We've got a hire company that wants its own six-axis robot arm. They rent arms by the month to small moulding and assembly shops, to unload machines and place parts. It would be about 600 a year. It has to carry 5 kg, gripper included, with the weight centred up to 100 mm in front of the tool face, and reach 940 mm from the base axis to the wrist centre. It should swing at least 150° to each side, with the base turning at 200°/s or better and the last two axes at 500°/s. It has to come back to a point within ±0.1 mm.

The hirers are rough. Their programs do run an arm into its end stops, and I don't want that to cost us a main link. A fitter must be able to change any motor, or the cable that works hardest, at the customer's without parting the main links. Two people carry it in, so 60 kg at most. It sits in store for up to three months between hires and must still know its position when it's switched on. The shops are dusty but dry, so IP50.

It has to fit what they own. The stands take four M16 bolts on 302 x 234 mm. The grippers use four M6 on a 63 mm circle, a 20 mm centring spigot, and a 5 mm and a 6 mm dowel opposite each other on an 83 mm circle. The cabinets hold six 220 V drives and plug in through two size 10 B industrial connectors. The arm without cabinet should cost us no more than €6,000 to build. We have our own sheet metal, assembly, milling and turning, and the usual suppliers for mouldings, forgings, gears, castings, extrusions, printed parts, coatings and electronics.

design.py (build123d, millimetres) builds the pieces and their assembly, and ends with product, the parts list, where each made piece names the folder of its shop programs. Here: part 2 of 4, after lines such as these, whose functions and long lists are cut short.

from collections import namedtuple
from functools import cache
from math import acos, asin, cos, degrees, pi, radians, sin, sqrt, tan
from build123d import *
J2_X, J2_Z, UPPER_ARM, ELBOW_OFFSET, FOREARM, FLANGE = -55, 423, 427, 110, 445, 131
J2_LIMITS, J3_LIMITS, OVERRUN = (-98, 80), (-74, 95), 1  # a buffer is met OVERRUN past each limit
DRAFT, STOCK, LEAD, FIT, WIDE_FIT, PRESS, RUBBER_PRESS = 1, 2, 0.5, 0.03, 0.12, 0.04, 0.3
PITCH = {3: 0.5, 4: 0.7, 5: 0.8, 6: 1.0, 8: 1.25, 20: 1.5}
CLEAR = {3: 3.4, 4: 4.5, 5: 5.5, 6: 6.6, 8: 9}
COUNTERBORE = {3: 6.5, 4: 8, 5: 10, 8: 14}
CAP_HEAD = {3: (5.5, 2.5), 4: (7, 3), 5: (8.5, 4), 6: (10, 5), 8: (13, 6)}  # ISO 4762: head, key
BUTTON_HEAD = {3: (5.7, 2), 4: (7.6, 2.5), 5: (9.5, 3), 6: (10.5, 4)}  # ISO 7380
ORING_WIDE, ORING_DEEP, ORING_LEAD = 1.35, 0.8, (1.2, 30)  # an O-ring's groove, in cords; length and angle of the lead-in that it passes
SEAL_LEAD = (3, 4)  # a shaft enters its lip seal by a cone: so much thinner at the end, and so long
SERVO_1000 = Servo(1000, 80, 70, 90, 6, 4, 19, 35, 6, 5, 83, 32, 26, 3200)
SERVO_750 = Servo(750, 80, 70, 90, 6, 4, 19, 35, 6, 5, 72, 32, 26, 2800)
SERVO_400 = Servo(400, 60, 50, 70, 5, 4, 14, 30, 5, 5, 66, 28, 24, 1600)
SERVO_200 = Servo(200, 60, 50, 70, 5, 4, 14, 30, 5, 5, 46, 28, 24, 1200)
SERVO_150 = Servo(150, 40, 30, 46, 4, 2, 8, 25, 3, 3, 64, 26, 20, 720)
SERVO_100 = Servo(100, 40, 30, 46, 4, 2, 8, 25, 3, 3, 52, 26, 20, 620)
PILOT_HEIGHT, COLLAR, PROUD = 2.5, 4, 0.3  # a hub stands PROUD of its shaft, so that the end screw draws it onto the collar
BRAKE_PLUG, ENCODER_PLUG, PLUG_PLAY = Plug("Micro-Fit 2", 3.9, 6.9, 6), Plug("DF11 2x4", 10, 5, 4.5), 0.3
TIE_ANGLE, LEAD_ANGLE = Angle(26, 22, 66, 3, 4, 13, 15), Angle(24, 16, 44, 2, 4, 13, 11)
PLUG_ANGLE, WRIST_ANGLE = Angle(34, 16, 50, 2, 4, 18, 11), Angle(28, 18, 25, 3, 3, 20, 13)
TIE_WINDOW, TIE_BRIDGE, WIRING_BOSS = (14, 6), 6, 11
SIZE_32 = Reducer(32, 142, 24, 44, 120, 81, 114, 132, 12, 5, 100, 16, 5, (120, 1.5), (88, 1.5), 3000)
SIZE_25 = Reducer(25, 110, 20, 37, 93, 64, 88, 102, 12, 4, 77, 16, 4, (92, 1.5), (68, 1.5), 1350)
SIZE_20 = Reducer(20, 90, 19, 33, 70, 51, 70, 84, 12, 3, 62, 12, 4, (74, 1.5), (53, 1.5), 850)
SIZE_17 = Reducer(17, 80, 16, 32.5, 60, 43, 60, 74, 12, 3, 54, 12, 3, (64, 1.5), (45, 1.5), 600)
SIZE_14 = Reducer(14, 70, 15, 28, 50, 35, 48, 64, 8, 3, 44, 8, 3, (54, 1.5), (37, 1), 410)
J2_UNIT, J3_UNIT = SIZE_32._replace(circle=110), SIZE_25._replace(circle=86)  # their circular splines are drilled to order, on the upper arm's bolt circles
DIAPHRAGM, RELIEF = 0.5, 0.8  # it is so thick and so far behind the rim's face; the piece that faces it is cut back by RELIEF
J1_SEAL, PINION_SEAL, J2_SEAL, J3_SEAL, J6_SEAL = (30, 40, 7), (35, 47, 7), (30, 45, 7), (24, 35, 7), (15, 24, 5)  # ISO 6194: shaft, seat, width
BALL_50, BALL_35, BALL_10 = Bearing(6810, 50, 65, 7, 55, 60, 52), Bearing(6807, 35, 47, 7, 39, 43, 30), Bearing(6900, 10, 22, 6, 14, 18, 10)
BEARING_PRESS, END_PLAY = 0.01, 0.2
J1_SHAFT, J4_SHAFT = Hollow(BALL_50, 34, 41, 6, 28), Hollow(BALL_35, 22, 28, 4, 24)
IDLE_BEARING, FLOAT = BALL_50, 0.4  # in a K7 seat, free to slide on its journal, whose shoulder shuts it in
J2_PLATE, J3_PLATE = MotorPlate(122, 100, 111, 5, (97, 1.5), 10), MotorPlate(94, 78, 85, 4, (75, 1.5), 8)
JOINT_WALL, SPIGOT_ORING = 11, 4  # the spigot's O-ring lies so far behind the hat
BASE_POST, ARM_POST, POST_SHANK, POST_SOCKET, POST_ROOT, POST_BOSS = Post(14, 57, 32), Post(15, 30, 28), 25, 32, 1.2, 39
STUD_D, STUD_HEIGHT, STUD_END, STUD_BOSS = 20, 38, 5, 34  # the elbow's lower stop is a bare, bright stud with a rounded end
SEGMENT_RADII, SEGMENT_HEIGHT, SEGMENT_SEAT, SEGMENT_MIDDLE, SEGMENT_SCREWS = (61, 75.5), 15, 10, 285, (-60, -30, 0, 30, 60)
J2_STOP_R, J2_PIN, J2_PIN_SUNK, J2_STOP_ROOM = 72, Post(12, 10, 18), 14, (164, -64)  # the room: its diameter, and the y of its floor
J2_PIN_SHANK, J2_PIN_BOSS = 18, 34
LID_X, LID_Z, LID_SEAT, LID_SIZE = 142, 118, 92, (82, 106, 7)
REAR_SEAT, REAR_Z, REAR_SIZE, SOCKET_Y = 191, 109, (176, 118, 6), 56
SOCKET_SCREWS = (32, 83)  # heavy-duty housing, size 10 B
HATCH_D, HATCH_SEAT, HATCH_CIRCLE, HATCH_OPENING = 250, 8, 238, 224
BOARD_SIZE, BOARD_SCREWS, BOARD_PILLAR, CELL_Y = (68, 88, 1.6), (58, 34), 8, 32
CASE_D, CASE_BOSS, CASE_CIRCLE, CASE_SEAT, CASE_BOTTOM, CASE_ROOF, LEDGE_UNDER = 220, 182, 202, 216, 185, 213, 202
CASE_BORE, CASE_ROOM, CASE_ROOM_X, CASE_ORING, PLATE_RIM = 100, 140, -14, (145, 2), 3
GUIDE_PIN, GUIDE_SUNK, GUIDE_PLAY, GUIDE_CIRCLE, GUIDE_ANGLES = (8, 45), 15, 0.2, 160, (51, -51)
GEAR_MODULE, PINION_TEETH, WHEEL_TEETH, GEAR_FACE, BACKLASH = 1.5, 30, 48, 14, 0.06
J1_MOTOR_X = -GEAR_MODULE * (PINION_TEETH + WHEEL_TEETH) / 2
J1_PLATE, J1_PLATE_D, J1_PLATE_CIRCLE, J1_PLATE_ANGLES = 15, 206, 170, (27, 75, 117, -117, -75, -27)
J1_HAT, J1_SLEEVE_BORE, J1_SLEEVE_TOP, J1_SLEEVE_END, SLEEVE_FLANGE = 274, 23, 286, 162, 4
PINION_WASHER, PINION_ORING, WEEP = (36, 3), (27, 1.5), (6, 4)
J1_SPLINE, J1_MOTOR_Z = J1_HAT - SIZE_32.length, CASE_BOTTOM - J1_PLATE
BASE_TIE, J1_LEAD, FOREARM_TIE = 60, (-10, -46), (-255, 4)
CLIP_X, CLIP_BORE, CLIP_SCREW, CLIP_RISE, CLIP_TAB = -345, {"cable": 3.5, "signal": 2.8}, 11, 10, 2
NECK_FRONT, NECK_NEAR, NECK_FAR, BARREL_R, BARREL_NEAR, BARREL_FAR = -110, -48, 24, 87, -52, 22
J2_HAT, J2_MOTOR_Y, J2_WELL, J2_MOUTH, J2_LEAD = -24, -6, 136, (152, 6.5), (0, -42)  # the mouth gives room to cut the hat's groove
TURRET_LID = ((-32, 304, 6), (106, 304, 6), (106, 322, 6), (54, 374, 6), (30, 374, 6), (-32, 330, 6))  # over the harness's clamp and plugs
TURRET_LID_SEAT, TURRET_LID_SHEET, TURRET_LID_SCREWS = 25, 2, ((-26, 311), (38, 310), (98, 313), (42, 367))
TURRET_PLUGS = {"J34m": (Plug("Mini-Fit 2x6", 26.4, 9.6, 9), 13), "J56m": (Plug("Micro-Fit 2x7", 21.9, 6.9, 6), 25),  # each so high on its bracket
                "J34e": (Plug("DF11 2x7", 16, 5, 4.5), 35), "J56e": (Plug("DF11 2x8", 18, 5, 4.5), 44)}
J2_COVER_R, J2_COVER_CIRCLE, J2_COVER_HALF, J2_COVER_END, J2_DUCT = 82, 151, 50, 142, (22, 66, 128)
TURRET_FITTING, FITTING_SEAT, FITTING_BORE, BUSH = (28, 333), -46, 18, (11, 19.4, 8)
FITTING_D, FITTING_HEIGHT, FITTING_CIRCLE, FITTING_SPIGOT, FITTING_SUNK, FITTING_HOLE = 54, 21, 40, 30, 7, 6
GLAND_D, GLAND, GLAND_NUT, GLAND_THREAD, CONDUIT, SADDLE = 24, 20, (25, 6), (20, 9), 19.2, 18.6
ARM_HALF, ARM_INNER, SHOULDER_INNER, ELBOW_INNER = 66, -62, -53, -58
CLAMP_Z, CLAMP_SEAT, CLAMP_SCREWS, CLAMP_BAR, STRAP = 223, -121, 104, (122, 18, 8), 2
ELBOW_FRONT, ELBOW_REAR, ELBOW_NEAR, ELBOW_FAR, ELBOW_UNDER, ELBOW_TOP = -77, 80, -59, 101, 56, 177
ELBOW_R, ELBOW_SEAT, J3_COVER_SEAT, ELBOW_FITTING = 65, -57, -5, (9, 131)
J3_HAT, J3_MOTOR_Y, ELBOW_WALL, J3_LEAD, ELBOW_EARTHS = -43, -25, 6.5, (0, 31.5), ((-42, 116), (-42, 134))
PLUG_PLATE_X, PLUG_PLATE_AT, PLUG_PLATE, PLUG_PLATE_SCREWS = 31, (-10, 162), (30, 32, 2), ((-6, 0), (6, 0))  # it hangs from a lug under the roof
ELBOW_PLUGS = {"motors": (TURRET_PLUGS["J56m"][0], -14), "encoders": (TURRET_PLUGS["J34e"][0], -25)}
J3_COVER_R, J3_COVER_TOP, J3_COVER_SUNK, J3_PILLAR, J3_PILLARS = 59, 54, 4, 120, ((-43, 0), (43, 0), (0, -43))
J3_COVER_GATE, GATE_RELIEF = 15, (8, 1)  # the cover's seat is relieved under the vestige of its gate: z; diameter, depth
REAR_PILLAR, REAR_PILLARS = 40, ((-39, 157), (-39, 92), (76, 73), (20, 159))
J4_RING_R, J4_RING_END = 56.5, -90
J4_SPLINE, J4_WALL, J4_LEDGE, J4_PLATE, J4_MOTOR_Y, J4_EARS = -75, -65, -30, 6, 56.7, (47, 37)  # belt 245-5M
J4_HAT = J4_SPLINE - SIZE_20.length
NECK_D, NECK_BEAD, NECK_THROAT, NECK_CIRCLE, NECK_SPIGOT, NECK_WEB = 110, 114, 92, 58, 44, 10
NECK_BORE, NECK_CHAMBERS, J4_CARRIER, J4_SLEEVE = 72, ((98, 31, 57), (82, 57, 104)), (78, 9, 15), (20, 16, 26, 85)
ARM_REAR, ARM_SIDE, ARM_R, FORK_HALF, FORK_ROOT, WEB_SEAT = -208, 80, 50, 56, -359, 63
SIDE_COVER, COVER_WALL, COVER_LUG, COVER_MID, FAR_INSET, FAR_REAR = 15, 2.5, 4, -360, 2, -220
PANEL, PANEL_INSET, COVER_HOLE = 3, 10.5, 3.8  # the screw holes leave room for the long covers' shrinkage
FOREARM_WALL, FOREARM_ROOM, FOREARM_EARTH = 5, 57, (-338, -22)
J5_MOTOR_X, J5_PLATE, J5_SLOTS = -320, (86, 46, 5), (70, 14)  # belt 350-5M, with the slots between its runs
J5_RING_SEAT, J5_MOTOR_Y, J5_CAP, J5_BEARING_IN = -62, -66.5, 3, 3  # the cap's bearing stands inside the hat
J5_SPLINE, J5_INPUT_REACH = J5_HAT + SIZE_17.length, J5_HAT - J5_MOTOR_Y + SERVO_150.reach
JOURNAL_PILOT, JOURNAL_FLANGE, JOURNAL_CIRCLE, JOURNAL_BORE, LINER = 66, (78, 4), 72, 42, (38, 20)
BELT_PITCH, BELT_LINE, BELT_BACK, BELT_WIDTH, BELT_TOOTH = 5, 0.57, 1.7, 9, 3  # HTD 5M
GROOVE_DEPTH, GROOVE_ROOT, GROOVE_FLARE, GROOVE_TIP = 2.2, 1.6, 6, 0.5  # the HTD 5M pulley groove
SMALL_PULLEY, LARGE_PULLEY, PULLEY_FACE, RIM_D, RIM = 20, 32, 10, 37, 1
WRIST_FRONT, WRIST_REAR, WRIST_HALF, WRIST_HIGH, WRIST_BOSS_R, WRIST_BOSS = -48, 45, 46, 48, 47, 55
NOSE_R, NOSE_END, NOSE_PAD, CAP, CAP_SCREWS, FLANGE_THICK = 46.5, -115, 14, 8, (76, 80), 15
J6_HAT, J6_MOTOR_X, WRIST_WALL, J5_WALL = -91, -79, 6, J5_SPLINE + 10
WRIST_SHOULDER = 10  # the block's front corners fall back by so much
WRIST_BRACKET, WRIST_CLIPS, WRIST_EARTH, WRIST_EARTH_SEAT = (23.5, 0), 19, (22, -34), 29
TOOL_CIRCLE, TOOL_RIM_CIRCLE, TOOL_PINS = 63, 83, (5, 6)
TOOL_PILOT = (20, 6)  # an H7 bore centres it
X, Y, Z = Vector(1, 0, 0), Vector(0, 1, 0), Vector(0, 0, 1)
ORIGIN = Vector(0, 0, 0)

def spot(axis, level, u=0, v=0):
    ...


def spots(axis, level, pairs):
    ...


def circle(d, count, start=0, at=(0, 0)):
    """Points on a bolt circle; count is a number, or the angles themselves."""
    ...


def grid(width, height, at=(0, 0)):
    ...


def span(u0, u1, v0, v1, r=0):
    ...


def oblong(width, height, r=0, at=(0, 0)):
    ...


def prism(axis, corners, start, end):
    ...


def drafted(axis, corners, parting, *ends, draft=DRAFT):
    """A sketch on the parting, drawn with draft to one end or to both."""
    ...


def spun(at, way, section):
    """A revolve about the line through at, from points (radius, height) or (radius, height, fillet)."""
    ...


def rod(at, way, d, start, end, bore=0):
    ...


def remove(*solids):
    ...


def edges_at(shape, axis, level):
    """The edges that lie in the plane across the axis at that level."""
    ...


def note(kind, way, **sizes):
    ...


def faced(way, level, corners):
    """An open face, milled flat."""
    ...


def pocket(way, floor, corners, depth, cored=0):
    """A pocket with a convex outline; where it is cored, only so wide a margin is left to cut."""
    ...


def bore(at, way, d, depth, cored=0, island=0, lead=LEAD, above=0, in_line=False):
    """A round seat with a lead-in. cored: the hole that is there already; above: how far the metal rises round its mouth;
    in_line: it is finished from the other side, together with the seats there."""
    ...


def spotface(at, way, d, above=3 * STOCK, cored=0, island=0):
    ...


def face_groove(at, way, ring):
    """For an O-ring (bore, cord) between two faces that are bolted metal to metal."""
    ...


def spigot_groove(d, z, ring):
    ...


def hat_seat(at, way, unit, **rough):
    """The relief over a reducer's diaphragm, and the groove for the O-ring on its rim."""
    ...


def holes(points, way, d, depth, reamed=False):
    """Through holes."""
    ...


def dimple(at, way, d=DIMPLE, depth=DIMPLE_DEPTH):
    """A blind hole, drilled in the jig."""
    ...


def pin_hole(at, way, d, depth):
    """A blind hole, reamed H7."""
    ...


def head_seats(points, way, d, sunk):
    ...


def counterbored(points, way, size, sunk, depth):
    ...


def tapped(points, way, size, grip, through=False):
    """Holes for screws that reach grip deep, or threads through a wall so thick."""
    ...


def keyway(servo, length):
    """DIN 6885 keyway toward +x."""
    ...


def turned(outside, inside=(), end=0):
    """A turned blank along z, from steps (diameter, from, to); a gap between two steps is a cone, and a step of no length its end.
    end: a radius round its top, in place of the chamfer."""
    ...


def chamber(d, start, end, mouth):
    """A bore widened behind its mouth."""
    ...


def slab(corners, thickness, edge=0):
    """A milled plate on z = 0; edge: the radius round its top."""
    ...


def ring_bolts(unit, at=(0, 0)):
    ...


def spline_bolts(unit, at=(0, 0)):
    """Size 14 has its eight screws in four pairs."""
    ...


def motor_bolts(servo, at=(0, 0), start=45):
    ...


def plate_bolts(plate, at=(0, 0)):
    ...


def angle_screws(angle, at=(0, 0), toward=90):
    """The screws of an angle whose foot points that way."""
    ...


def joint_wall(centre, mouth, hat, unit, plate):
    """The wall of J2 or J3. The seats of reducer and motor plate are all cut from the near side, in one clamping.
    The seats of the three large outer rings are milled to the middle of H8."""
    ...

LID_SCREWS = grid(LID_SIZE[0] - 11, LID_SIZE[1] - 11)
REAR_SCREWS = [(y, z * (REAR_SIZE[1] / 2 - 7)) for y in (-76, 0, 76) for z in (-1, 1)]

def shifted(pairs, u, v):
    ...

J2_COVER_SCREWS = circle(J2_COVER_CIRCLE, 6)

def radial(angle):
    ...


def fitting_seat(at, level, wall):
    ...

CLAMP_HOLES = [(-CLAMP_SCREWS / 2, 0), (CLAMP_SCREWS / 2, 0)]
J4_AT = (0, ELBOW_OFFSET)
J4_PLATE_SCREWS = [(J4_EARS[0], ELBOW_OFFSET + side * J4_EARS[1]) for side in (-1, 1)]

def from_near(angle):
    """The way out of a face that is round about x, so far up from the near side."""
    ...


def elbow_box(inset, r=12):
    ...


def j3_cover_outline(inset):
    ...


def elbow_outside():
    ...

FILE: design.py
@cache
def elbow_core():
    front, floor, ledge = ELBOW_FRONT + 7, J3_HAT + JOINT_WALL + STOCK, J3_COVER_SEAT - 5
    room = prism(X, elbow_box(ELBOW_WALL, 8), front, ELBOW_REAR + 10)
    leg = prism(Y, [(-45, -57, 54), (45, -57, 54), (72, 70), (-72, 70)], floor, ledge)
    seat_r, hole_r, mouth = SIZE_25.outer / 2 - STOCK, J3_PLATE.spigot / 2 - STOCK, J3_PLATE.flange / 2 + STOCK
    with BuildPart() as part:
        add(prism(Y, span(-68, 68, 36, 90, 5), ELBOW_SEAT + 7, floor + 4))
        remove(rod(ORIGIN, Y, SIZE_25.outer + 14, ELBOW_SEAT, floor))
        add([room.fillet(4, edges_at(room, X, front)), leg.fillet(3, edges_at(leg, Y, floor) + edges_at(leg, Y, ledge))])
        remove(rod(spot(X, 0, *J4_AT), X, 2 * J4_RING_R, ELBOW_FRONT, J4_WALL + STOCK), rod(spot(Y, 0, *ELBOW_FITTING), Y, FITTING_D + 8, ELBOW_NEAR, ELBOW_SEAT + 6))
        for y, z in REAR_PILLARS:
            remove(prism(X, span(y - (20 if y < 0 else 6), y + 6, *((z - 5.5, 180) if z > ELBOW_OFFSET else (50, z + 5.5)), 5), ELBOW_REAR - 18, 100))
        (y, low), (_, high) = ELBOW_EARTHS
        remove(prism(X, span(y - 20, y + 5.5, low - 5.5, high + 5.5, 5), ELBOW_REAR - 13, 100))
        remove(prism(X, shifted(span(-12, 12, -6, 20, 4), *PLUG_PLATE_AT), PLUG_PLATE_X - 8, PLUG_PLATE_X + STOCK))
        for y, z in J4_PLATE_SCREWS:
            remove(prism(X, span(y - 8, y + 8, *((z - 6, 180) if z > ELBOW_OFFSET else (50, z + 6)), 4), ELBOW_FRONT, J4_LEDGE + STOCK))
        add(spun(spot(X, 0, *J4_AT), X, [(0, -50), (19, -50), (19, ELBOW_FRONT - 3), (45, ELBOW_FRONT - 3, 3), (43, -110), (0, -110)]))
        add(spun(ORIGIN, Y, [(0, -66), (seat_r, -66), (seat_r, J3_HAT - STOCK, 3), (hole_r, J3_HAT - STOCK), (hole_r, 0), (0, 0)]))
        add(prism(Y, [(-52, -52, 50), (52, -52, 50), (52, mouth, 10), (-52, mouth, 10)], ledge - 4, 5))
        add(prism(Y, span(-J3_COVER_R - 2, J3_COVER_R + 2, -40, J3_COVER_TOP + 1.5, 11), J3_COVER_SEAT + J3_COVER_SUNK + 0.5, 45))
    return part.part


def make_elbow():
    with BuildPart() as part:
        add(elbow_outside())
        remove(elbow_core())
        faced(X, ELBOW_REAR, span(ELBOW_NEAR, ELBOW_FAR, 30, ELBOW_TOP))
        head_seats(spots(X, J4_WALL + STOCK, spline_bolts(SIZE_20, J4_AT)), X, 11, STOCK)
        for side in (-1, 1):
            pocket(X, J4_LEDGE, oblong(40, 23, 11, (J4_EARS[0], ELBOW_OFFSET + side * (J4_EARS[1] - 3.5))), 3)
        tapped(spots(X, J4_LEDGE, J4_PLATE_SCREWS), X, 5, 10)
        tapped(spots(X, ELBOW_REAR, [*REAR_PILLARS, *ELBOW_EARTHS]), X, 4, 8)
        pocket(X, PLUG_PLATE_X, shifted(span(-22, 22, -15, 8, 11), *PLUG_PLATE_AT), 3)
        tapped(spots(X, PLUG_PLATE_X, shifted(PLUG_PLATE_SCREWS, *PLUG_PLATE_AT)), X, 4, 8, through=True)
        spotface(spot(X, J4_RING_END, *J4_AT), -X, 2 * J4_RING_R + 3, above=3, cored=86)
        bore(spot(X, J4_RING_END, *J4_AT), -X, SIZE_20.outer + 4, J4_SPLINE - 3 - J4_RING_END, cored=38)
        bore(spot(X, J4_SPLINE - 3, *J4_AT), -X, SIZE_20.spline, 3, cored=38)
        bore(spot(X, J4_SPLINE, *J4_AT), -X, BALL_35.outer, BALL_35.width, cored=38)
        bore(spot(X, J4_SPLINE + BALL_35.width, *J4_AT), -X, BALL_35.shoulder, 6, cored=38, lead=0)
        holes(spots(X, J4_SPLINE, spline_bolts(SIZE_20, J4_AT)), -X, CLEAR[4], J4_WALL - J4_SPLINE)
        spotface(Y * ELBOW_SEAT, -Y, 2 * ARM_HALF + 4, above=3, cored=SIZE_25.outer - 4)
        pocket(Y, J3_COVER_SEAT, j3_cover_outline(-0.3), J3_COVER_SUNK + STOCK, cored=16)
        head_seats([spot(Y, J3_COVER_SEAT + J3_COVER_SUNK, 1 - J3_COVER_R, J3_COVER_GATE)], Y, GATE_RELIEF[0], J3_COVER_SUNK + GATE_RELIEF[1])
        joint_wall((0, 0), ELBOW_SEAT, J3_HAT, J3_UNIT, J3_PLATE)
        fitting_seat(ELBOW_FITTING, ELBOW_SEAT, 6)
        dimple(spot(Y, ELBOW_SEAT + 5, -ELBOW_R - 4), -X)  # J3 zero
        dimple(Y * -18 + radial(240) * ELBOW_R, radial(240))
        for angle in (0, -37):  # the first is J4's zero
            dimple(spot(X, J4_RING_END + 6, *J4_AT) + from_near(angle) * J4_RING_R, from_near(angle))
    return part.part


# Forearm: parted through J4 and J5

J5_AT = (-FOREARM, 0)


def side_outline(inset, rear=ARM_REAR, r=9):
    high = ARM_R - inset
    return [(rear, -high, r), (rear, high, r), (-FOREARM - high, high, high), (-FOREARM - high, -high, high)]


def side_screws(inset, rear):
    high = ARM_R - inset - 5
    return [(-FOREARM - high, 0), *[(COVER_MID, side * high) for side in (-1, 1)], *[(rear - 6, side * (high - 1)) for side in (-1, 1)]]


@cache
def forearm_outside():
    side, rear, tip, slot, pad = ARM_SIDE + STOCK + 0.5, ARM_REAR + STOCK, -FOREARM - ARM_R - 10, FORK_HALF + 0.5, FORK_HALF - STOCK
    fork = [(tip, pad), (-400, pad), (-396, slot), (FORK_ROOT, slot, 3)]
    plan = [(rear, -side, 5), (rear, side, 18), (tip, side), *fork, *[(c[0], -c[1], *c[2:]) for c in fork[::-1]], (tip, -side)]
    with BuildPart() as part:
        add(drafted(Z, plan, 0, -ARM_R - 1, ARM_R + 1))
        add(prism(Y, side_outline(0, rear + 0.5, 11), -90, 90), mode=Mode.INTERSECT)
    return part.part


@cache
def forearm_core():
    room = prism(Y, span(FORK_ROOT + 6, ARM_REAR - 7, FOREARM_WALL - ARM_R, ARM_R - FOREARM_WALL, 6), -FOREARM_ROOM, FOREARM_ROOM)
    with BuildPart() as part:
        for inset, rear, web, out in ((0, ARM_REAR, -WEB_SEAT, -90), (FAR_INSET, FAR_REAR, WEB_SEAT + STOCK, 90)):
            add(prism(Y, side_outline(inset + FOREARM_WALL, rear - FOREARM_WALL), web, out))
            remove(*[rod(p, Y, 11, web, out) for p in spots(Y, 0, side_screws(inset, rear))])
        remove(rod(spot(Y, 0, *J5_AT), Y, SIZE_17.outer + 12, -ARM_SIDE - STOCK, -WEB_SEAT))
        remove(prism(Y, oblong(J5_PLATE[0], 32, 4, (J5_MOTOR_X, 0)), J5_MOTOR_Y - STOCK, -WEB_SEAT))
        add(rod(spot(Y, 0, *J5_AT), Y, SIZE_17.outer - 2 * STOCK, -90, J5_RING_SEAT - STOCK))
        add(room.fillet(4, edges_at(room, Y, -FOREARM_ROOM) + edges_at(room, Y, FOREARM_ROOM)))
        remove(rod(ORIGIN, X, NECK_CIRCLE + 16, ARM_REAR - 12, ARM_REAR))
        add(prism(Y, span(J5_MOTOR_X - 25, J5_MOTOR_X + 25, -24, 30, 5), -70, 0))
        add(prism(Y, span(-330, -234, -32, 12, 6), 0, 70))
        add(rod(spot(Y, 0, *J5_AT), Y, JOURNAL_PILOT - 2 * STOCK, -70, 70))
    return part.part


def make_forearm():
    cored, web = JOURNAL_PILOT - 2 * STOCK, WEB_SEAT - FOREARM_ROOM
    with BuildPart() as part:
        add(forearm_outside())
        remove(forearm_core())
        for side in (-1, 1):
            faced(Y * side, side * ARM_SIDE, span(-FOREARM - ARM_R - 1, ARM_REAR + 3, -ARM_R - 1, ARM_R + 1))
            pocket(Z * side, -side, span(-FOREARM - ARM_R - 12, -384, -FORK_HALF, FORK_HALF, 11), ARM_R + 1, cored=3)
        bore(spot(Y, -ARM_SIDE, *J5_AT), -Y, SIZE_17.outer, ARM_SIDE + J5_RING_SEAT, cored=cored)
        bore(spot(Y, J5_RING_SEAT, *J5_AT), -Y, JOURNAL_PILOT + 1, 9, cored=cored, lead=0)
        tapped(spots(Y, J5_RING_SEAT, ring_bolts(SIZE_17, J5_AT)), -Y, 3, -J5_RING_SEAT - FORK_HALF, through=True)
        pocket(-Y, J5_MOTOR_Y, oblong(J5_PLATE[0] + 10, J5_PLATE[1] + 4, 7, (J5_MOTOR_X, 0)), 3)
        tapped(spots(Y, J5_MOTOR_Y, grid(*J5_SLOTS, (J5_MOTOR_X, 0))), -Y, 4, -J5_MOTOR_Y - FOREARM_ROOM, through=True)
        tapped(spots(Y, -ARM_SIDE, side_screws(0, ARM_REAR)), -Y, 3, 7)
        spotface(spot(Y, WEB_SEAT, *J5_AT), Y, JOURNAL_FLANGE[0] + 1, above=ARM_SIDE - WEB_SEAT, cored=cored)
        bore(spot(Y, WEB_SEAT, *J5_AT), Y, JOURNAL_PILOT, 10, cored=cored, in_line=True)
        tapped(spots(Y, WEB_SEAT, circle(JOURNAL_CIRCLE, 6, 30, J5_AT)), Y, 3, WEB_SEAT - FORK_HALF, through=True)
        pocket(Y, WEB_SEAT, oblong(TIE_ANGLE.width + 10, 32, 7, (FOREARM_TIE[0], 16)), 3)
        tapped(spots(Y, WEB_SEAT, angle_screws(TIE_ANGLE, FOREARM_TIE)), Y, 4, web, through=True)
        spotface(spot(Y, WEB_SEAT, CLIP_X, CLIP_SCREW), Y, 18, above=3)
        spotface(spot(Y, WEB_SEAT, *FOREARM_EARTH), Y, 22, above=3)
        tapped(spots(Y, WEB_SEAT, [(CLIP_X, CLIP_SCREW), FOREARM_EARTH]), Y, 4, web, through=True)
        tapped(spots(Y, ARM_SIDE, side_screws(FAR_INSET, FAR_REAR)), Y, 3, 7)
        faced(X, ARM_REAR, oblong(2 * ARM_SIDE + 6, 2 * ARM_R))
        bore(X * ARM_REAR, X, NECK_SPIGOT, 13)
        tapped(spots(X, ARM_REAR, circle(NECK_CIRCLE, 8, 22.5)), X, 5, 12, through=True)
        dimple(spot(Z, ARM_R, -FOREARM, FORK_HALF + 4), Z)  # J5 zero
    return part.part


# Wrist body: parted through J5 and J6

NOSE_HOLES = ((-29, 3), (0, 5), (29, 3))  # angle from -y, thread: for the clamp of a tool's hoses
NOSE_HOLES_X = -84


@cache
def wrist_outside():
    block = drafted(Z, span(WRIST_FRONT, WRIST_REAR + STOCK + 0.5, -WRIST_HALF, WRIST_HALF), 0, WRIST_HIGH)
    block = block.fillet(8, [e for e in block.edges() if abs((e % 0.5).X) > 0.99 and e.center().Z > 1])
    block &= spun(ORIGIN, X, [(0, WRIST_FRONT), (NOSE_R + 3, WRIST_FRONT, 5), (NOSE_R + 19, WRIST_FRONT + WRIST_SHOULDER), (NOSE_R + 19, 60), (0, 60)])
    boss, end = WRIST_BOSS + STOCK + 0.5, NOSE_END - STOCK - 0.5
    with BuildPart() as part:
        add(rod(ORIGIN, X, 2 * NOSE_R, end - 1, -40))
        add(prism(X, [(-NOSE_R - 0.5, -NOSE_PAD, 1), (-NOSE_R - 0.5, NOSE_PAD, 1), (-40, NOSE_PAD + 4), (-40, -NOSE_PAD - 4)], end - 1, -40)
            & drafted(Z, span(-130, 0, -NOSE_R - 0.4, 0), 0, -25, 25))
        add(rod(ORIGIN, Y, 2 * WRIST_BOSS_R, -60, 60))
        add(drafted(Z, span(end, 60, -boss, boss), 0, -50, 50), mode=Mode.INTERSECT)
        add([block, block.mirror(Plane.XY)])
    return part.part


@cache
def wrist_core():
    room = prism(X, oblong(2 * (WRIST_HALF - WRIST_WALL), 2 * (WRIST_HIGH - WRIST_WALL), 18), WRIST_FRONT + 8, WRIST_REAR + 10)
    with BuildPart() as part:
        add(room.fillet(4, edges_at(room, X, WRIST_FRONT + 8)))
        add(spun(ORIGIN, X, [(0, -125), (33, -125), (33, J6_MOTOR_X - STOCK), (28.5, J6_MOTOR_X - STOCK), (28.5, -65), (39, -60, 4), (39, -30), (0, -30)]))
        remove(rod(ORIGIN, Y, SIZE_17.spline + 14, -WRIST_BOSS, J5_WALL + STOCK), prism(X, shifted(span(-5.5, 5.5, -20, 5, 5), *WRIST_EARTH), 15, WRIST_EARTH_SEAT + STOCK))
        add(rod(ORIGIN, Y, 58, 0, 65))
    return part.part

def make_wrist():
    with BuildPart() as part:
        add(wrist_outside())
        remove(wrist_core())
        faced(X, WRIST_REAR, oblong(120, 100))
        tapped(spots(X, WRIST_REAR, grid(*CAP_SCREWS)), X, 3, 6)
        faced(-X, NOSE_END, oblong(96, 96))
        bore(X * NOSE_END, -X, SIZE_14.outer, J6_MOTOR_X - NOSE_END, cored=57)
        tapped(spots(X, J6_MOTOR_X, ring_bolts(SIZE_14)), -X, 3, 8)
        for side in (-1, 1):
            faced(Y * side, side * WRIST_BOSS, oblong(96, 96))
        bore(Y * -WRIST_BOSS, -Y, SIZE_17.spline, WRIST_BOSS + J5_SPLINE)
        bore(Y * J5_SPLINE, -Y, BALL_10.outer, BALL_10.width + END_PLAY)
        bore(Y * (J5_SPLINE + BALL_10.width + END_PLAY), -Y, BALL_10.shoulder, 0.8, lead=0)
        holes(spots(Y, J5_SPLINE, spline_bolts(SIZE_17)), -Y, CLEAR[3], J5_WALL - J5_SPLINE + STOCK)
        bore(Y * WRIST_BOSS, Y, IDLE_BEARING.outer - BEARING_PRESS, IDLE_BEARING.width, cored=58)
        bore(Y * (WRIST_BOSS - IDLE_BEARING.width), Y, 62, 15, cored=58, lead=0)
        spotface(Y * J5_WALL, Y, 61, above=3)
        tapped(spots(Y, J5_WALL, angle_screws(WRIST_ANGLE, WRIST_BRACKET, 180)), Y, 3, 5)
        spotface(spot(X, WRIST_EARTH_SEAT, *WRIST_EARTH), X, 15, above=3)
        tapped([spot(X, WRIST_EARTH_SEAT, *WRIST_EARTH)], X, 4, 7)
        dimple(spot(Z, WRIST_BOSS_R, 0, WRIST_BOSS - 4), Z)  # J5 zero
        dimple(spot(Z, NOSE_R, NOSE_END + 4), Z)  # J6 zero
        for angle, size in NOSE_HOLES:
            tapped([X * NOSE_HOLES_X + from_near(angle) * NOSE_R], from_near(angle), size, 5.5)
    return part.part


# Moulded covers. Each stands on z = 0, and is its outside less its room.
# Covers, lids and plates are bedded on liquid gasket

def dome(corners, height, edge):
    shape = drafted(Z, corners, 0, height)
    return shape.fillet(edge, edges_at(shape, Z, height))


def pins(pairs, d, start, end):
    """Holes that the mould's pins form."""
    return [spun(p, Z, [(0, start), (d / 2, start), (d / 2 + (end - start) * tan(radians(DRAFT)), end), (0, end)]) for p in spots(Z, 0, pairs)]


def flipped(corners):
    """A sketch as seen from the far side."""
    return [(c[0], -c[1], *c[2:]) for c in corners]


def shell(forms):
    outside, room = forms
    with BuildPart() as part:
        add(outside)
        remove(room)
    return part.part


def duct_corners(shape, wall):
    """Where the cable duct meets the box of the J2 cover."""
    return [e for e in shape.edges() if all(abs((p := e @ t).X) <= J2_DUCT[0] and abs(p.Y + wall + 1 - J2_COVER_HALF) < 1.5 and p.Z < J2_DUCT[2] - BARREL_FAR + 1 for t in (0, 0.5, 1))]


@cache
def j2_cover_forms():
    height, wall, (half, drop, end) = J2_COVER_END - BARREL_FAR, 3, J2_DUCT
    with BuildPart() as outside:
        add(spun(ORIGIN, Z, [(0, 0), (J2_COVER_R, 0), (J2_COVER_R - 0.2, wall, 1), (0, wall)]))
        add(dome(oblong(2 * J2_COVER_HALF, 2 * J2_COVER_HALF, 10), height, 6))
        add(dome(span(-half, half, 0, drop, 9), end - BARREL_FAR, 6))
        fillet(duct_corners(outside.part, 0), wall / 2 + 0.5)
        fillet([e for e in edges_at(outside.part, Z, wall) if (e @ 0).length < J2_COVER_R - 5], wall / 2)
        remove(*pins(J2_COVER_SCREWS, CLEAR[4], 0, wall + 1))
    with BuildPart() as room:
        add(dome(oblong(2 * (J2_COVER_HALF - wall), 2 * (J2_COVER_HALF - wall), 7), height - wall, 3))
        add(dome(span(wall - half, half - wall, 0, drop - wall, 6), end - BARREL_FAR - wall, 3))
        fillet(duct_corners(room.part, wall), wall)
        add(mouth := rod(ORIGIN, Z, 2 * J2_COVER_R, -wall, 0))
        fillet([e for e in edges_at(room.part, Z, 0) if (e @ 0).length < J2_COVER_R - 5], wall)
        remove(mouth)
    return outside.part, room.part


def cup_forms(outline, height, edge, screws):
    with BuildPart() as outside:
        add(dome(outline(0), height, edge))
        remove(*pins(screws, CLEAR[4], height - COVER_WALL, height + 1))
    return outside.part, dome(outline(COVER_WALL), height - COVER_WALL, edge - COVER_WALL)


@cache
def j3_cover_forms():
    return cup_forms(lambda inset: flipped(j3_cover_outline(inset)), J3_MOTOR_Y + J3_PILLAR + COVER_WALL - J3_COVER_SEAT, 5, flipped(J3_PILLARS))


@cache
def elbow_cover_forms():
    return cup_forms(lambda inset: elbow_box(2 + inset, 13 - inset), REAR_PILLAR + COVER_WALL, 10, REAR_PILLARS)


def side_cover_forms(inset, rear):
    """A long cover with five screws in scallops of its rounded edge."""
    screws = shifted(side_screws(inset, rear), FOREARM, 0)
    with BuildPart() as outside:
        add(dome(shifted(side_outline(inset, rear, 11), FOREARM, 0), SIDE_COVER, 10))
        remove(*pins(screws, COVER_HOLE, 0, COVER_LUG))
        for x, y in screws:
            out = (0, 0, -8, 0) if y < 0 else (0, 0, 0, 8) if y else (-8, 0, 0, 0)
            back = 8 if x > rear + FOREARM - 10 else 0
            remove(drafted(Z, span(x - 4 + out[0], x + 4 + back, y - 4 + out[2], y + 4 + out[3], 3.9), SIDE_COVER + 1, COVER_LUG, draft=2))
    with BuildPart() as room:
        add(dome(shifted(side_outline(inset + COVER_WALL, rear - COVER_WALL, 11 - COVER_WALL), FOREARM, 0), SIDE_COVER - COVER_WALL, 10 - COVER_WALL))
        for x, y in screws:
            out = (0, 0, -8, 0) if y < 0 else (0, 0, 0, 8) if y else (-8, 0, 0, 0)
            back = 8 if x > rear + FOREARM - 10 else 0
            remove(drafted(Z, span(x - 6 + out[0], x + 6 + back, y - 6 + out[2], y + 6 + out[3], 5.9), SIDE_COVER, -1, draft=2))
    return outside.part, room.part


def belt_cover_forms():
    """Its flat panel stands proud of the rounded edge; inside, it clears the J5 bearing cap."""
    outside, room = side_cover_forms(0, ARM_REAR)
    panel, hollow = (drafted(Z, shifted(side_outline(inset, ARM_REAR - inset, 6), FOREARM, 0), z, z + PANEL, draft=40)
                     for inset, z in ((PANEL_INSET, SIDE_COVER), (PANEL_INSET + 1.2, SIDE_COVER - COVER_WALL)))
    relief = spun(ORIGIN, Z, [(0, 0), (SIZE_17.outer / 2 + 1, 0), (SIZE_17.outer / 2 + 0.5, 1.5), (0, 1.5)])
    return outside.fuse(panel), room.fuse(hollow, relief)


def cable_cover_forms():
    return side_cover_forms(FAR_INSET, FAR_REAR)


def make_j2_cover():
    return shell(j2_cover_forms())


def make_j3_cover():
    return shell(j3_cover_forms())


def make_elbow_cover():
    return shell(elbow_cover_forms())


def make_belt_cover():
    return shell(belt_cover_forms())


def make_cable_cover():
    return shell(cable_cover_forms())


# Turned pieces

GUIDE_PINS = circle(GUIDE_CIRCLE, GUIDE_ANGLES)


def make_gear_case():
    """Carries the J1 reducer on top, and holds the gears in grease."""
    top, seat, roof, flange = (z - CASE_BOTTOM for z in (J1_SPLINE + 3, J1_SPLINE, CASE_ROOF, CASE_SEAT))
    with BuildPart() as part:
        turned([(CASE_BOSS - WIDE_FIT, 0, flange), (CASE_D - WIDE_FIT, flange, seat), (SIZE_32.spline + 12, seat, top)],
               [(CASE_BORE, 0, roof), (BALL_50.shoulder, roof, seat - BALL_50.width), (BALL_50.outer, seat - BALL_50.width, seat), (SIZE_32.spline, seat, top)])
        bore(X * CASE_ROOM_X, -Z, CASE_ROOM, roof, cored=CASE_BORE + 2 * CASE_ROOM_X, lead=0)
        for at in spots(Z, 0, GUIDE_PINS):
            pin_hole(at, -Z, GUIDE_PIN[0] - FIT, GUIDE_SUNK)
        counterbored(spots(Z, roof, spline_bolts(SIZE_32)), -Z, 5, 6, seat - roof)
        tapped(spots(Z, 0, circle(J1_PLATE_CIRCLE, J1_PLATE_ANGLES)), -Z, 5, 10.5)
        tapped(spots(Z, seat, circle(CASE_CIRCLE, 8, 22.5)), Z, 8, seat - flange, through=True)
    return part.part


EARTH_AT, GREASE_PORTS = (88, -18), ((20, -50), (20, 50))
BASE_TIE_SCREWS, J1_LEAD_SCREWS = angle_screws(TIE_ANGLE, (BASE_TIE, 0), 180), angle_screws(LEAD_ANGLE, J1_LEAD, -90)


def make_j1_motor_plate():
    """It lies metal to metal on the gear case, with an O-ring inside its screws; all threads but the grease ports are blind.
    Two pins guide it from 30 mm out, so that its seal slides onto the cable sleeve in line, and before the gears mesh."""
    seal_floor, top = J1_PLATE - J1_SEAL[2] - 1, J1_PLATE + PLATE_RIM
    with BuildPart() as part:
        turned([(J1_PLATE_D, 0, top)], [(J1_SEAL[0] + 4, 0, seal_floor), (J1_SEAL[1], seal_floor, J1_PLATE), (CASE_BOSS, J1_PLATE, top)])
        face_groove(spot(Z, J1_PLATE, CASE_ROOM_X), Z, CASE_ORING)
        bore(X * J1_MOTOR_X, -Z, SERVO_750.pilot, PILOT_HEIGHT + 0.5)
        bore(spot(Z, PILOT_HEIGHT + 0.5, J1_MOTOR_X), -Z, PINION_SEAL[0] + 4, J1_PLATE - PILOT_HEIGHT, lead=0)
        bore(spot(Z, J1_PLATE, J1_MOTOR_X), Z, PINION_SEAL[1], J1_PLATE - seal_floor, cored=PINION_SEAL[0] + 4)
        pocket(-Z, WEEP[1], oblong(WEEP[0], 34, 2.5, (J1_MOTOR_X, 31)), WEEP[1])  # what passes the seal drains out beside the motor
        tapped(spots(Z, 0, motor_bolts(SERVO_750, (J1_MOTOR_X, 0))), -Z, 6, 8)
        holes(spots(Z, 0, circle(J1_PLATE_CIRCLE, J1_PLATE_ANGLES)), -Z, CLEAR[5], J1_PLATE)
        holes(spots(Z, 0, GUIDE_PINS), -Z, GUIDE_PIN[0] + GUIDE_PLAY, J1_PLATE)
        tapped(spots(Z, 0, [*BASE_TIE_SCREWS, *J1_LEAD_SCREWS, EARTH_AT]), -Z, 4, 8.5)
        tapped(spots(Z, 0, GREASE_PORTS), -Z, 6, J1_PLATE, through=True)
    return part.part


def gear_teeth(teeth, start, end):
    """Involute teeth of 20 degrees, one of them on +x."""
    note("hob", Z, teeth=teeth, start=start, end=end)
    pitch_r = GEAR_MODULE * teeth / 2
    base_r, root_r, out_r = pitch_r * cos(radians(20)), pitch_r - 1.25 * GEAR_MODULE, pitch_r + 1.2 * GEAR_MODULE

    def flank(r, side):
        roll = acos(min(1, base_r / r))
        half = pi / 2 / teeth + BACKLASH / 2 / pitch_r + tan(roll) - roll - tan(radians(20)) + radians(20)
        return Vector(r * cos(half), side * r * sin(half), start)

    low = max(base_r, root_r)
    sides = [[flank(low + (out_r - low) * k / 4, side) for k in range(5)] for side in (-1, 1)]
    floor = [sides[0][0], *([flank(root_r, -1), flank(root_r, 1)] if low > root_r else []), sides[1][0]]
    edges = [*[Edge.make_spline(s) for s in sides], Edge.make_line(sides[0][-1], sides[1][-1]), *[Edge.make_line(a, b) for a, b in zip(floor, floor[1:])]]
    gap = Solid.extrude(Face(Wire(edges)), Z * (end - start))
    remove(*[Rot(0, 0, 360 * (k + 0.5) / teeth) * gap for k in range(teeth)])


def hub_length(servo):
    return servo.reach - COLLAR + PROUD


def make_j1_pinion():
    """Case hardened, with bore and seal land ground; an O-ring under the washer shuts the keyway."""
    length, (inner, cord) = hub_length(SERVO_750), PINION_ORING
    with BuildPart() as part:
        turned([(PINION_SEAL[0] - SEAL_LEAD[0], 0, 0), (PINION_SEAL[0], SEAL_LEAD[1], length - GEAR_FACE - 1),
                (GEAR_MODULE * (PINION_TEETH + 2), length - GEAR_FACE - 1, length)],
               [(SERVO_750.shaft, 0, length - ORING_DEEP * cord), (inner + 2 * cord, length - ORING_DEEP * cord, length)])
        gear_teeth(PINION_TEETH, length - GEAR_FACE - 1, length)
        keyway(SERVO_750, length)
    return part.part


def make_j1_wheel():
    with BuildPart() as part:
        turned([(GEAR_MODULE * (WHEEL_TEETH + 2), 0, GEAR_FACE)], [(J1_SHAFT.bearing.bore, 0, 3), (J1_SHAFT.bore, 3, GEAR_FACE)])
        holes(spots(Z, GEAR_FACE, circle(J1_SHAFT.circle, J1_SHAFT.bolts)), Z, CLEAR[3], GEAR_FACE - 3)
        gear_teeth(WHEEL_TEETH, 0, GEAR_FACE)
    return part.part


def make_j1_sleeve():
    length, flare = J1_SLEEVE_TOP - J1_SLEEVE_END, J1_SLEEVE_BORE + 2
    with BuildPart() as part:
        turned([(BALL_50.shoulder + 2 * PRESS, 0, SLEEVE_FLANGE), (J1_SEAL[0], SLEEVE_FLANGE, length - SEAL_LEAD[1]), (J1_SEAL[0] - SEAL_LEAD[0], length, length)],
               [(flare + 2, 0, 2), (J1_SLEEVE_BORE, 8, length - 3), (flare, length, length)])
    return part.part


def make_j4_sleeve():
    outer, inner, flange, length = J4_SLEEVE
    with BuildPart() as part:
        turned([(flange + PRESS, 0, SLEEVE_FLANGE), (outer, SLEEVE_FLANGE, length)], [(inner + 1, 0, 2), (inner, 30, length)])
    return part.part


def make_j4_bearing_plate():
    """Carries the front bearing of the J4 input and the cable sleeve; it goes into the neck after the screws behind it.
    The hat's O-ring is stretched onto the step at its edge."""
    (d, rim, thick), (ring, cord) = J4_CARRIER, SIZE_20.hat_oring
    shoulder, floor = BALL_35.width + END_PLAY, rim + SLEEVE_FLANGE
    with BuildPart() as part:
        turned([(ring, 0, ORING_DEEP * cord), (d + 2 * BEARING_PRESS, ORING_DEEP * cord, rim), (BALL_35.outer + 9, rim, thick)],
               [(SIZE_20.rim + RELIEF, 0, 0), (SIZE_20.rim - RELIEF, RELIEF, RELIEF), (BALL_35.outer, RELIEF, shoulder),
                (BALL_35.shoulder, shoulder, rim), (J4_SLEEVE[2], rim, floor), (J4_SLEEVE[0] + 1, floor, thick)])
    return part.part


def make_j5_bearing_cap():
    """Lies on the hat, in the reducer's own seat, and carries the bearing next to the pulley."""
    shoulder = J5_CAP + J5_BEARING_IN
    with BuildPart() as part:
        turned([(SIZE_17.outer - FIT, 0, J5_CAP), (BALL_10.outer + 10, J5_CAP, shoulder + BALL_10.width)],
               [(BALL_10.shoulder, 0, shoulder), (BALL_10.outer, shoulder, shoulder + BALL_10.width)])
        hat_seat(Z * J5_CAP, Z, SIZE_17, island=SIZE_17.mesh - 6)
        holes(spots(Z, J5_CAP, ring_bolts(SIZE_17)), Z, CLEAR[3], J5_CAP)
    return part.part


NECK_START = J4_RING_END - 1


def make_neck():
    hat, end = NECK_START - J4_HAT, NECK_START - ARM_REAR
    with BuildPart() as part:
        turned([(NECK_D, 0, 47), (NECK_BEAD, 47, 58), (NECK_BEAD - 4, 62, 62.5), (NECK_THROAT, 70, end), (NECK_SPIGOT - FIT, end, end + 4)],
               [(SIZE_20.outer, 0, hat), (J4_CARRIER[0], hat, hat + J4_CARRIER[1]), (NECK_BORE, hat + J4_CARRIER[1], end - NECK_WEB), (36, end - NECK_WEB, end + 4)])
        for d, start, stop in NECK_CHAMBERS:
            chamber(d, start, stop, NECK_BORE)
        for angle, d, z in ((180, NECK_D, 5), (207, NECK_THROAT, 73)):  # the first is J4's zero
            way = X.rotate(Axis.Z, angle)
            dimple(way * (d / 2) + Z * z, way)
        tapped(spots(Z, hat, ring_bolts(SIZE_20)), -Z, 3, 6)
        holes(spots(Z, end, circle(NECK_CIRCLE, 8, 22.5)), Z, CLEAR[5], NECK_WEB)
    return part.part


def make_journal():
    (flange, thick), seat, width = JOURNAL_FLANGE, IDLE_BEARING.bore, IDLE_BEARING.width
    shoulder = thick + WEB_SEAT - WRIST_BOSS - FLOAT
    with BuildPart() as part:
        turned([(flange, 0, thick), (JOURNAL_PILOT - FIT, thick, shoulder - 1.5), (seat + 4, shoulder - 1.5, shoulder), (seat - FIT, shoulder, shoulder + width)],
               [(JOURNAL_BORE, 0, shoulder + width)])
        holes(spots(Z, 0, circle(JOURNAL_CIRCLE, 6, 30)), -Z, CLEAR[3], thick)
    return part.part


def round_motor_plate(plate, thick, servo, seal, mounts):
    """The motor sits on z = 0. The spigot stops short of the reducer's diaphragm, and an O-ring seals it in the wall."""
    flange, seal_floor, top = thick - JOINT_WALL, thick - seal[2] - 1, thick - RELIEF
    with BuildPart() as part:
        turned([(plate.flange, 0, flange), (plate.spigot - FIT, flange, top)], [(servo.pilot, 0, 3), (seal[0] + 6, 3, seal_floor), (seal[1], seal_floor, top)])
        holes(spots(Z, 0, plate_bolts(plate)), -Z, CLEAR[plate.bolt], flange)
        spigot_groove(plate.spigot, thick - SPIGOT_ORING, plate.oring)
        tapped(spots(Z, 0, motor_bolts(servo)), -Z, servo.bolt, plate.motor_grip)
        tapped(spots(Z, 0, mounts), -Z, 4, flange, through=True)
    return part.part


def make_j2_motor_plate():
    return round_motor_plate(J2_PLATE, J2_MOTOR_Y - J2_HAT, SERVO_1000, J2_SEAL, angle_screws(LEAD_ANGLE, J2_LEAD, -90))


def make_j3_motor_plate():
    return round_motor_plate(J3_PLATE, J3_MOTOR_Y - J3_HAT, SERVO_400, J3_SEAL, [*J3_PILLARS, *angle_screws(LEAD_ANGLE, J3_LEAD)])


def make_j6_motor_plate():
    thick = J6_MOTOR_X - J6_HAT
    with BuildPart() as part:
        turned([(SIZE_14.outer - FIT, 0, thick)], [(SERVO_100.pilot, 0, 3), (J6_SEAL[0] + 4, 3, thick - J6_SEAL[2] - 1), (J6_SEAL[1], thick - J6_SEAL[2] - 1, thick)])
        hat_seat(Z * thick, Z, SIZE_14, island=J6_SEAL[1] + 4)
        holes(spots(Z, 0, ring_bolts(SIZE_14)), -Z, CLEAR[3], thick)
        tapped(spots(Z, 0, motor_bolts(SERVO_100, start=135)), -Z, 4, 7)
    return part.part


def make_tool_flange():
    with BuildPart() as part:
        turned([(2 * NOSE_R + 1, 0, FLANGE_THICK)])
        bore(ORIGIN, -Z, SIZE_14.spline, 3)
        bore(Z * FLANGE_THICK, Z, *TOOL_PILOT)
        counterbored(spots(Z, FLANGE_THICK, spline_bolts(SIZE_14)), Z, 3, 4, FLANGE_THICK - 3)
        tapped(spots(Z, FLANGE_THICK, circle(TOOL_CIRCLE, 4, 45)), Z, 6, 8)
        tapped(spots(Z, FLANGE_THICK, circle(TOOL_RIM_CIRCLE, 4, 45)), Z, 4, 8)
        for d, at in zip(TOOL_PINS, spots(Z, FLANGE_THICK, circle(TOOL_RIM_CIRCLE, 2, 90))):
            pin_hole(at, Z, d, 9)
        dimple(spot(Y, -NOSE_R - 0.5, 0, 4), -Y)  # J6 zero
    return part.part


def make_conduit_fitting():
    top = 3 + FITTING_HEIGHT
    with BuildPart() as part:
        turned([(FITTING_SPIGOT - 0.1, 0, 3), (FITTING_D, 3, top)], [(FITTING_BORE, 0, top)])
        counterbored(spots(Z, top, circle(FITTING_CIRCLE, 4, 45)), Z, 4, FITTING_SUNK, FITTING_HEIGHT)
        tapped([Z * top], Z, *GLAND_THREAD)  # M20 x 1.5, EN 60423
        head_seats(spots(Z, top, circle(FITTING_CIRCLE, 4)), Z, FITTING_HOLE, FITTING_SUNK)
    return part.part


def stop_post(post, end_screw=0, shank=POST_SHANK, socket=POST_SOCKET):
    top = socket + post.height
    with BuildPart() as part:
        turned([(shank + PRESS, 0, socket), (post.neck, socket, top)])
        fillet(min(edges_at(part.part, Z, socket), key=lambda e: e.length), POST_ROOT)
        if end_screw:
            holes([ORIGIN], -Z, end_screw - PITCH[end_screw], top - 2 * end_screw)
            tapped([Z * top], Z, end_screw, 2 * end_screw)
    return part.part


def make_stop_post():
    """Its neck yields at 2.3 kN and bears 6.5 kN at most; the turret's lug bears 7 kN on the very tip of its pin."""
    return stop_post(BASE_POST)


def make_elbow_post():
    """The elbow's upper stop. The thread holds the sleeve's washer and takes a puller; its hole vents the blind socket."""
    return stop_post(ARM_POST, 6)


def make_shoulder_post():
    """The shoulder's stop, for both ends of its range. The thread takes a puller; its hole vents the blind socket."""
    return stop_post(J2_PIN, 5, J2_PIN_SHANK, J2_PIN_SUNK)


def make_elbow_stop():
    """A plain pin, pressed to the floor of its socket. Its hole vents the blind socket and takes a puller."""
    top = POST_SOCKET + STUD_HEIGHT
    with BuildPart() as part:
        turned([(STUD_D + PRESS, 0, top)], end=STUD_END)
        dimple(ORIGIN, -Z, 6, POST_SOCKET + 4)
        holes([Z * top], Z, 5 - PITCH[5], STUD_HEIGHT - 2)
        tapped([Z * top], Z, 5, 10)
    return part.part


def pulley_d(teeth):
    return teeth * BELT_PITCH / pi - 2 * BELT_LINE


def groove_flank(teeth):
    """The +y side of the groove on +x: the centres of its root and tip arcs, the two ends of the flank between them, and where the land begins."""
    r = pulley_d(teeth) / 2
    along = X.rotate(Axis.Z, GROOVE_FLARE)
    across, root = along.rotate(Axis.Z, 90), X * (r - GROOVE_DEPTH + GROOVE_ROOT)
    beside = root + across * (GROOVE_ROOT + GROOVE_TIP)
    tip = beside + along * (sqrt((r - GROOVE_TIP) ** 2 - beside.dot(across) ** 2) - beside.dot(along))
    return root, tip, root + across * GROOVE_ROOT, tip - across * GROOVE_TIP, tip.normalized() * r


def belt_grooves(teeth, start, end):
    note("grooves", Z, teeth=teeth, start=start, end=end)
    root, tip, low, high, land = groove_flank(teeth)
    side = [Edge.make_three_point_arc(root - X * GROOVE_ROOT, root + (Y - X).normalized() * GROOVE_ROOT, low), Edge.make_line(low, high),
            Edge.make_three_point_arc(high, tip + ((high + land) / 2 - tip).normalized() * GROOVE_TIP, land), Edge.make_line(land, X * (land.X + 3))]
    groove = Pos(0, 0, start) * Solid.extrude(Face(Wire(side + [e.mirror(Plane.XZ) for e in side])), Z * (end - start))
    remove(*[Rot(0, 0, 360 * k / teeth) * groove for k in range(teeth)])


def keyed_pulley(servo, length, flanged=True):
    face = length - PULLEY_FACE
    hub = [(servo.shaft + 10, 0, face - 1.5), (RIM_D, face - 1.5, face)] if flanged else [(BALL_10.inner_ring, 0, face)]
    with BuildPart() as part:
        turned([*hub, (pulley_d(SMALL_PULLEY), face, length)], [(servo.shaft, 0, length)])
        belt_grooves(SMALL_PULLEY, face if flanged else face - 0.3, length)
        keyway(servo, length)
    return part.part


def make_j4_motor_pulley():
    return keyed_pulley(SERVO_200, hub_length(SERVO_200))


def make_j5_motor_pulley():
    return keyed_pulley(SERVO_150, hub_length(SERVO_150))


def make_j5_input_pulley():
    return keyed_pulley(SERVO_150, J5_BEARING_IN + J5_INPUT_REACH + PROUD, flanged=False)


def make_j4_input_pulley():
    width = PULLEY_FACE + 1
    with BuildPart() as part:
        turned([(pulley_d(LARGE_PULLEY), 0, width)], [(J4_SHAFT.bearing.bore, 0, 4), (J4_SHAFT.bore, 4, width)])
        holes(spots(Z, width, circle(J4_SHAFT.circle, J4_SHAFT.bolts)), Z, CLEAR[3], width - 4)
        belt_grooves(LARGE_PULLEY, -0.3, width)
    return part.part


# Milled plates

def make_side_lid():
    with BuildPart() as part:
        slab(oblong(*LID_SIZE[:2], 6), LID_SIZE[2], edge=1.5)
        counterbored(spots(Z, LID_SIZE[2], LID_SCREWS), Z, 3, 2, LID_SIZE[2])
    return part.part


def make_wrist_cap():
    with BuildPart() as part:
        slab(oblong(2 * WRIST_HALF - 1, 2 * WRIST_HIGH, 8), CAP, edge=3)
        counterbored(spots(Z, CAP, grid(*CAP_SCREWS)), Z, 3, 3.5, CAP)
        pocket(-Z, 4, oblong(70, 74, 16), 4)
    return part.part


def motor_plate(corners, thickness, servo, slots, size):
    """The motor sits on z = 0; slots along x tension the belt."""
    with BuildPart() as part:
        slab(corners, thickness)
        bore(Z * thickness, Z, servo.pilot, thickness + 0.5)
        tapped(spots(Z, thickness, motor_bolts(servo, start=135)), Z, servo.bolt, thickness, through=True)
        for at in slots:
            pocket(Z, -0.5, oblong(CLEAR[size] + 3, CLEAR[size], CLEAR[size] / 2 - 0.05, at), thickness + 0.5)
    return part.part


def make_j4_motor_plate():
    ear, high = J4_MOTOR_Y - J4_EARS[0], J4_EARS[1] + 7
    half = [(31, 31, 6), (ear + 11, high, 6), (ear - 11, high, 6), (-31, 31, 6)]
    return motor_plate(half + flipped(half)[::-1], J4_PLATE, SERVO_200, [(ear, -J4_EARS[1]), (ear, J4_EARS[1])], 5)


def make_j5_motor_plate():
    return motor_plate(oblong(*J5_PLATE[:2], 7), J5_PLATE[2], SERVO_150, grid(*J5_SLOTS), 4)


# Sheet

PANEL_EARTH = (-SOCKET_Y, -40)  # on the inside, behind the power socket's flange


def make_rear_plate():
    thick = REAR_SIZE[2]
    with BuildPart() as part:
        add(prism(Z, oblong(*REAR_SIZE[:2], 6), 0, thick))
        remove(*[rod(p, Z, CLEAR[4], 0, thick) for p in spots(Z, 0, REAR_SCREWS)])
        for y in (-SOCKET_Y, SOCKET_Y):
            remove(prism(Z, oblong(36, 66, 3, (y, 0)), 0, thick))
            tapped(spots(Z, thick, grid(*SOCKET_SCREWS, (y, 0))), Z, 4, thick, through=True)
        tapped(spots(Z, thick, grid(*BOARD_SCREWS)), Z, 3, thick, through=True)
        tapped([spot(Z, thick, *PANEL_EARTH)], Z, 4, thick, through=True)
    return part.part


def disc(d, thick, hole, places=((0, 0),)):
    with BuildPart() as part:
        with BuildSketch():
            Circle(d / 2)
            with Locations(*places):
                Circle(hole / 2, mode=Mode.SUBTRACT)
        extrude(amount=thick)
    return part.part


def make_bottom_cover():
    return disc(HATCH_D, 2, CLEAR[4], circle(HATCH_CIRCLE, 6))

def make_turret_lid():
    with BuildPart() as part:
        add(prism(Z, flipped(TURRET_LID), 0, TURRET_LID_SHEET))
        remove(*[rod(p, Z, CLEAR[4], 0, TURRET_LID_SHEET) for p in spots(Z, 0, flipped(TURRET_LID_SCREWS))])
    return part.part


def make_pinion_washer():
    return disc(*PINION_WASHER, CLEAR[5])


def make_j4_pulley_rim():
    return disc(RIM_D, 2 * RIM, CLEAR[5])


def make_j5_pulley_rim():
    return disc(RIM_D, RIM, CLEAR[3])


def make_stop_segment():
    """Five of the J2 reducer's ring screws hold it, each head in a notch. Its ends leave the shoulder's range free, with the overrun and the buffer's own width."""
    (inner, outer), head = SEGMENT_RADII, COUNTERBORE[J2_UNIT.ring_bolt] / 2
    notch = span(inner - head - STOCK, J2_UNIT.ring_circle / 2 + head, -head, head, head - 0.05)
    half = 180 - (J2_LIMITS[1] - J2_LIMITS[0]) / 2 - OVERRUN - degrees(asin(J2_PIN.sleeve / 2 / J2_STOP_R))
    with BuildPart() as part:
        with BuildSketch():
            Circle(outer)
            Circle(inner, mode=Mode.SUBTRACT)
            Polygon((0, 0), *circle(4 * outer, (-half, 0, half)), align=None, mode=Mode.INTERSECT)
        extrude(amount=SEGMENT_HEIGHT)
        for a in map(radians, SEGMENT_SCREWS):
            pocket(Z, SEGMENT_SEAT, [(u * cos(a) - v * sin(a), u * sin(a) + v * cos(a), r) for u, v, r in notch], SEGMENT_HEIGHT - SEGMENT_SEAT)
        holes(spots(Z, SEGMENT_SEAT, circle(J2_UNIT.ring_circle, SEGMENT_SCREWS)), Z, CLEAR[J2_UNIT.ring_bolt], SEGMENT_SEAT)
    return part.part


def make_clamp_bar():
    with BuildPart() as part:
        add(prism(Z, oblong(*CLAMP_BAR[:2], 6), 0, CLAMP_BAR[2]))
        remove(*[rod(p, Z, CLEAR[6], 0, CLAMP_BAR[2]) for p in spots(Z, 0, CLAMP_HOLES)])
    return part.part


SADDLE_WIDTH, SADDLE_R = 20, 8


def make_conduit_saddle():
    end, half = CLAMP_BAR[0] / 2, SADDLE_WIDTH / 2
    side = [(half, SADDLE, SADDLE_R), (half, 0, 2 * STRAP), (end, 0), (end, STRAP), (half + STRAP, STRAP, STRAP), (half + STRAP, SADDLE + STRAP, SADDLE_R + STRAP)]
    with BuildPart() as part:
        add(prism(Y, side + [(-c[0], *c[1:]) for c in side[::-1]], -CLAMP_BAR[1] / 2, CLAMP_BAR[1] / 2))
        fillet([e for e in part.edges().filter_by(Axis.Z) if abs(e.center().X) > end - 1], 6)
        remove(*[rod(p, Z, CLEAR[6], 0, STRAP) for p in spots(Z, 0, CLAMP_HOLES)])
    return part.part


def tie_height(angle):
    return angle.leg - TIE_BRIDGE - TIE_WINDOW[1] / 2


def tie_window(angle):
    """A cable tie goes through it, and so can't slide off."""
    return [oblong(*TIE_WINDOW, 2, (0, tie_height(angle)))]


def plug_windows(plugs):
    """The panel-mount half of each pair snaps into its window."""
    return [oblong(plug.width + PLUG_PLAY, plug.height + PLUG_PLAY, 0, (0, height)) for plug, height in plugs.values()]


def bracket(angle, windows=(), clip_screw=0):
    """Its foot lies on z = 0 and points to +y."""
    t = angle.sheet
    with BuildPart() as part:
        add(prism(X, [(0, 0, 2 * t), (angle.foot, 0), (angle.foot, t), (t, t, t), (t, angle.leg), (0, angle.leg)], -angle.width / 2, angle.width / 2))
        fillet([e for e in part.edges() if abs(e.length - t) < 0.01 and (e.center().Y > angle.foot - 1 or e.center().Z > angle.leg - 1)], 3)
        remove(*[rod(p, Z, CLEAR[angle.screw], 0, t) for p in spots(Z, 0, angle_screws(angle))], *[prism(Y, window, 0, t) for window in windows])
        if clip_screw:
            tapped([Z * clip_screw], -Y, angle.screw, t, through=True)
    return part.part


def make_tie_bracket():
    return bracket(TIE_ANGLE, tie_window(TIE_ANGLE))


def make_lead_bracket():
    return bracket(LEAD_ANGLE, tie_window(LEAD_ANGLE))


def make_plug_bracket():
    return bracket(PLUG_ANGLE, plug_windows(TURRET_PLUGS))


def make_wrist_bracket():
    return bracket(WRIST_ANGLE, clip_screw=WRIST_CLIPS)


def make_plug_plate():
    width, drop, thick = PLUG_PLATE
    with BuildPart() as part:
        add(prism(Z, span(-width / 2, width / 2, -drop, 6, 4), 0, thick))
        remove(*[rod(p, Z, CLEAR[4], 0, thick) for p in spots(Z, 0, PLUG_PLATE_SCREWS)], *[prism(Z, window, 0, thick) for window in plug_windows(ELBOW_PLUGS)])
    return part.part


def make_battery_board():
    with BuildPart() as part:
        add(prism(Z, oblong(*BOARD_SIZE[:2]), 0, BOARD_SIZE[2]))
        remove(*[rod(p, Z, 3.2, 0, BOARD_SIZE[2]) for p in spots(Z, 0, grid(*BOARD_SCREWS))])
        remove(*[rod(Vector(23.25 * end, side * CELL_Y - 6 * end), Z, 2.65, 0, BOARD_SIZE[2]) for side in (-1, 1) for end in (-1, 1)])  # pegs of the AA holders
    return part.part


# Bought parts. Each piece of a unit is one solid of its main material, the insulators of its sockets too

def hexagon(across, start, end):
    return prism(Z, circle(across / cos(radians(30)), 6), start, end)


@cache
def screw(standard, size, length):
    shank = [(0, -length), (size * 0.39, -length), (size / 2, size * 0.11 - length), (size / 2, 0)]
    if standard == "ISO4762":
        (head, key), top = CAP_HEAD[size], size
        section = [*shank, (head / 2, 0), (head / 2, 0.9 * top), (0.45 * head, top), (0, top)]
    elif standard == "ISO7380":
        (head, key), top = BUTTON_HEAD[size], 0.55 * size
        section = [*shank, (head / 2, 0), (head / 2, 0.2 * top), (0.38 * head, 0.72 * top, 0.3 * head), (0.22 * head, top), (0, top)]
    else:
        key, top, section = size / 2, 0, [*shank, (0, 0)]
    with BuildPart() as part:
        add(spun(ORIGIN, Z, section))
        remove(hexagon(key, top - 0.45 * size, top))
    return part.part


@cache
def pillar(size, length, stud):
    with BuildPart() as part:
        add([hexagon({3: 5.5, 4: 7}[size], 0, length), rod(ORIGIN, Z, size, -stud, 0)])
        remove(rod(ORIGIN, Z, size, length - stud - 1, length))
    return part.part


@cache
def tube(inner, outer, length):
    return rod(ORIGIN, Z, outer, 0, length, inner)
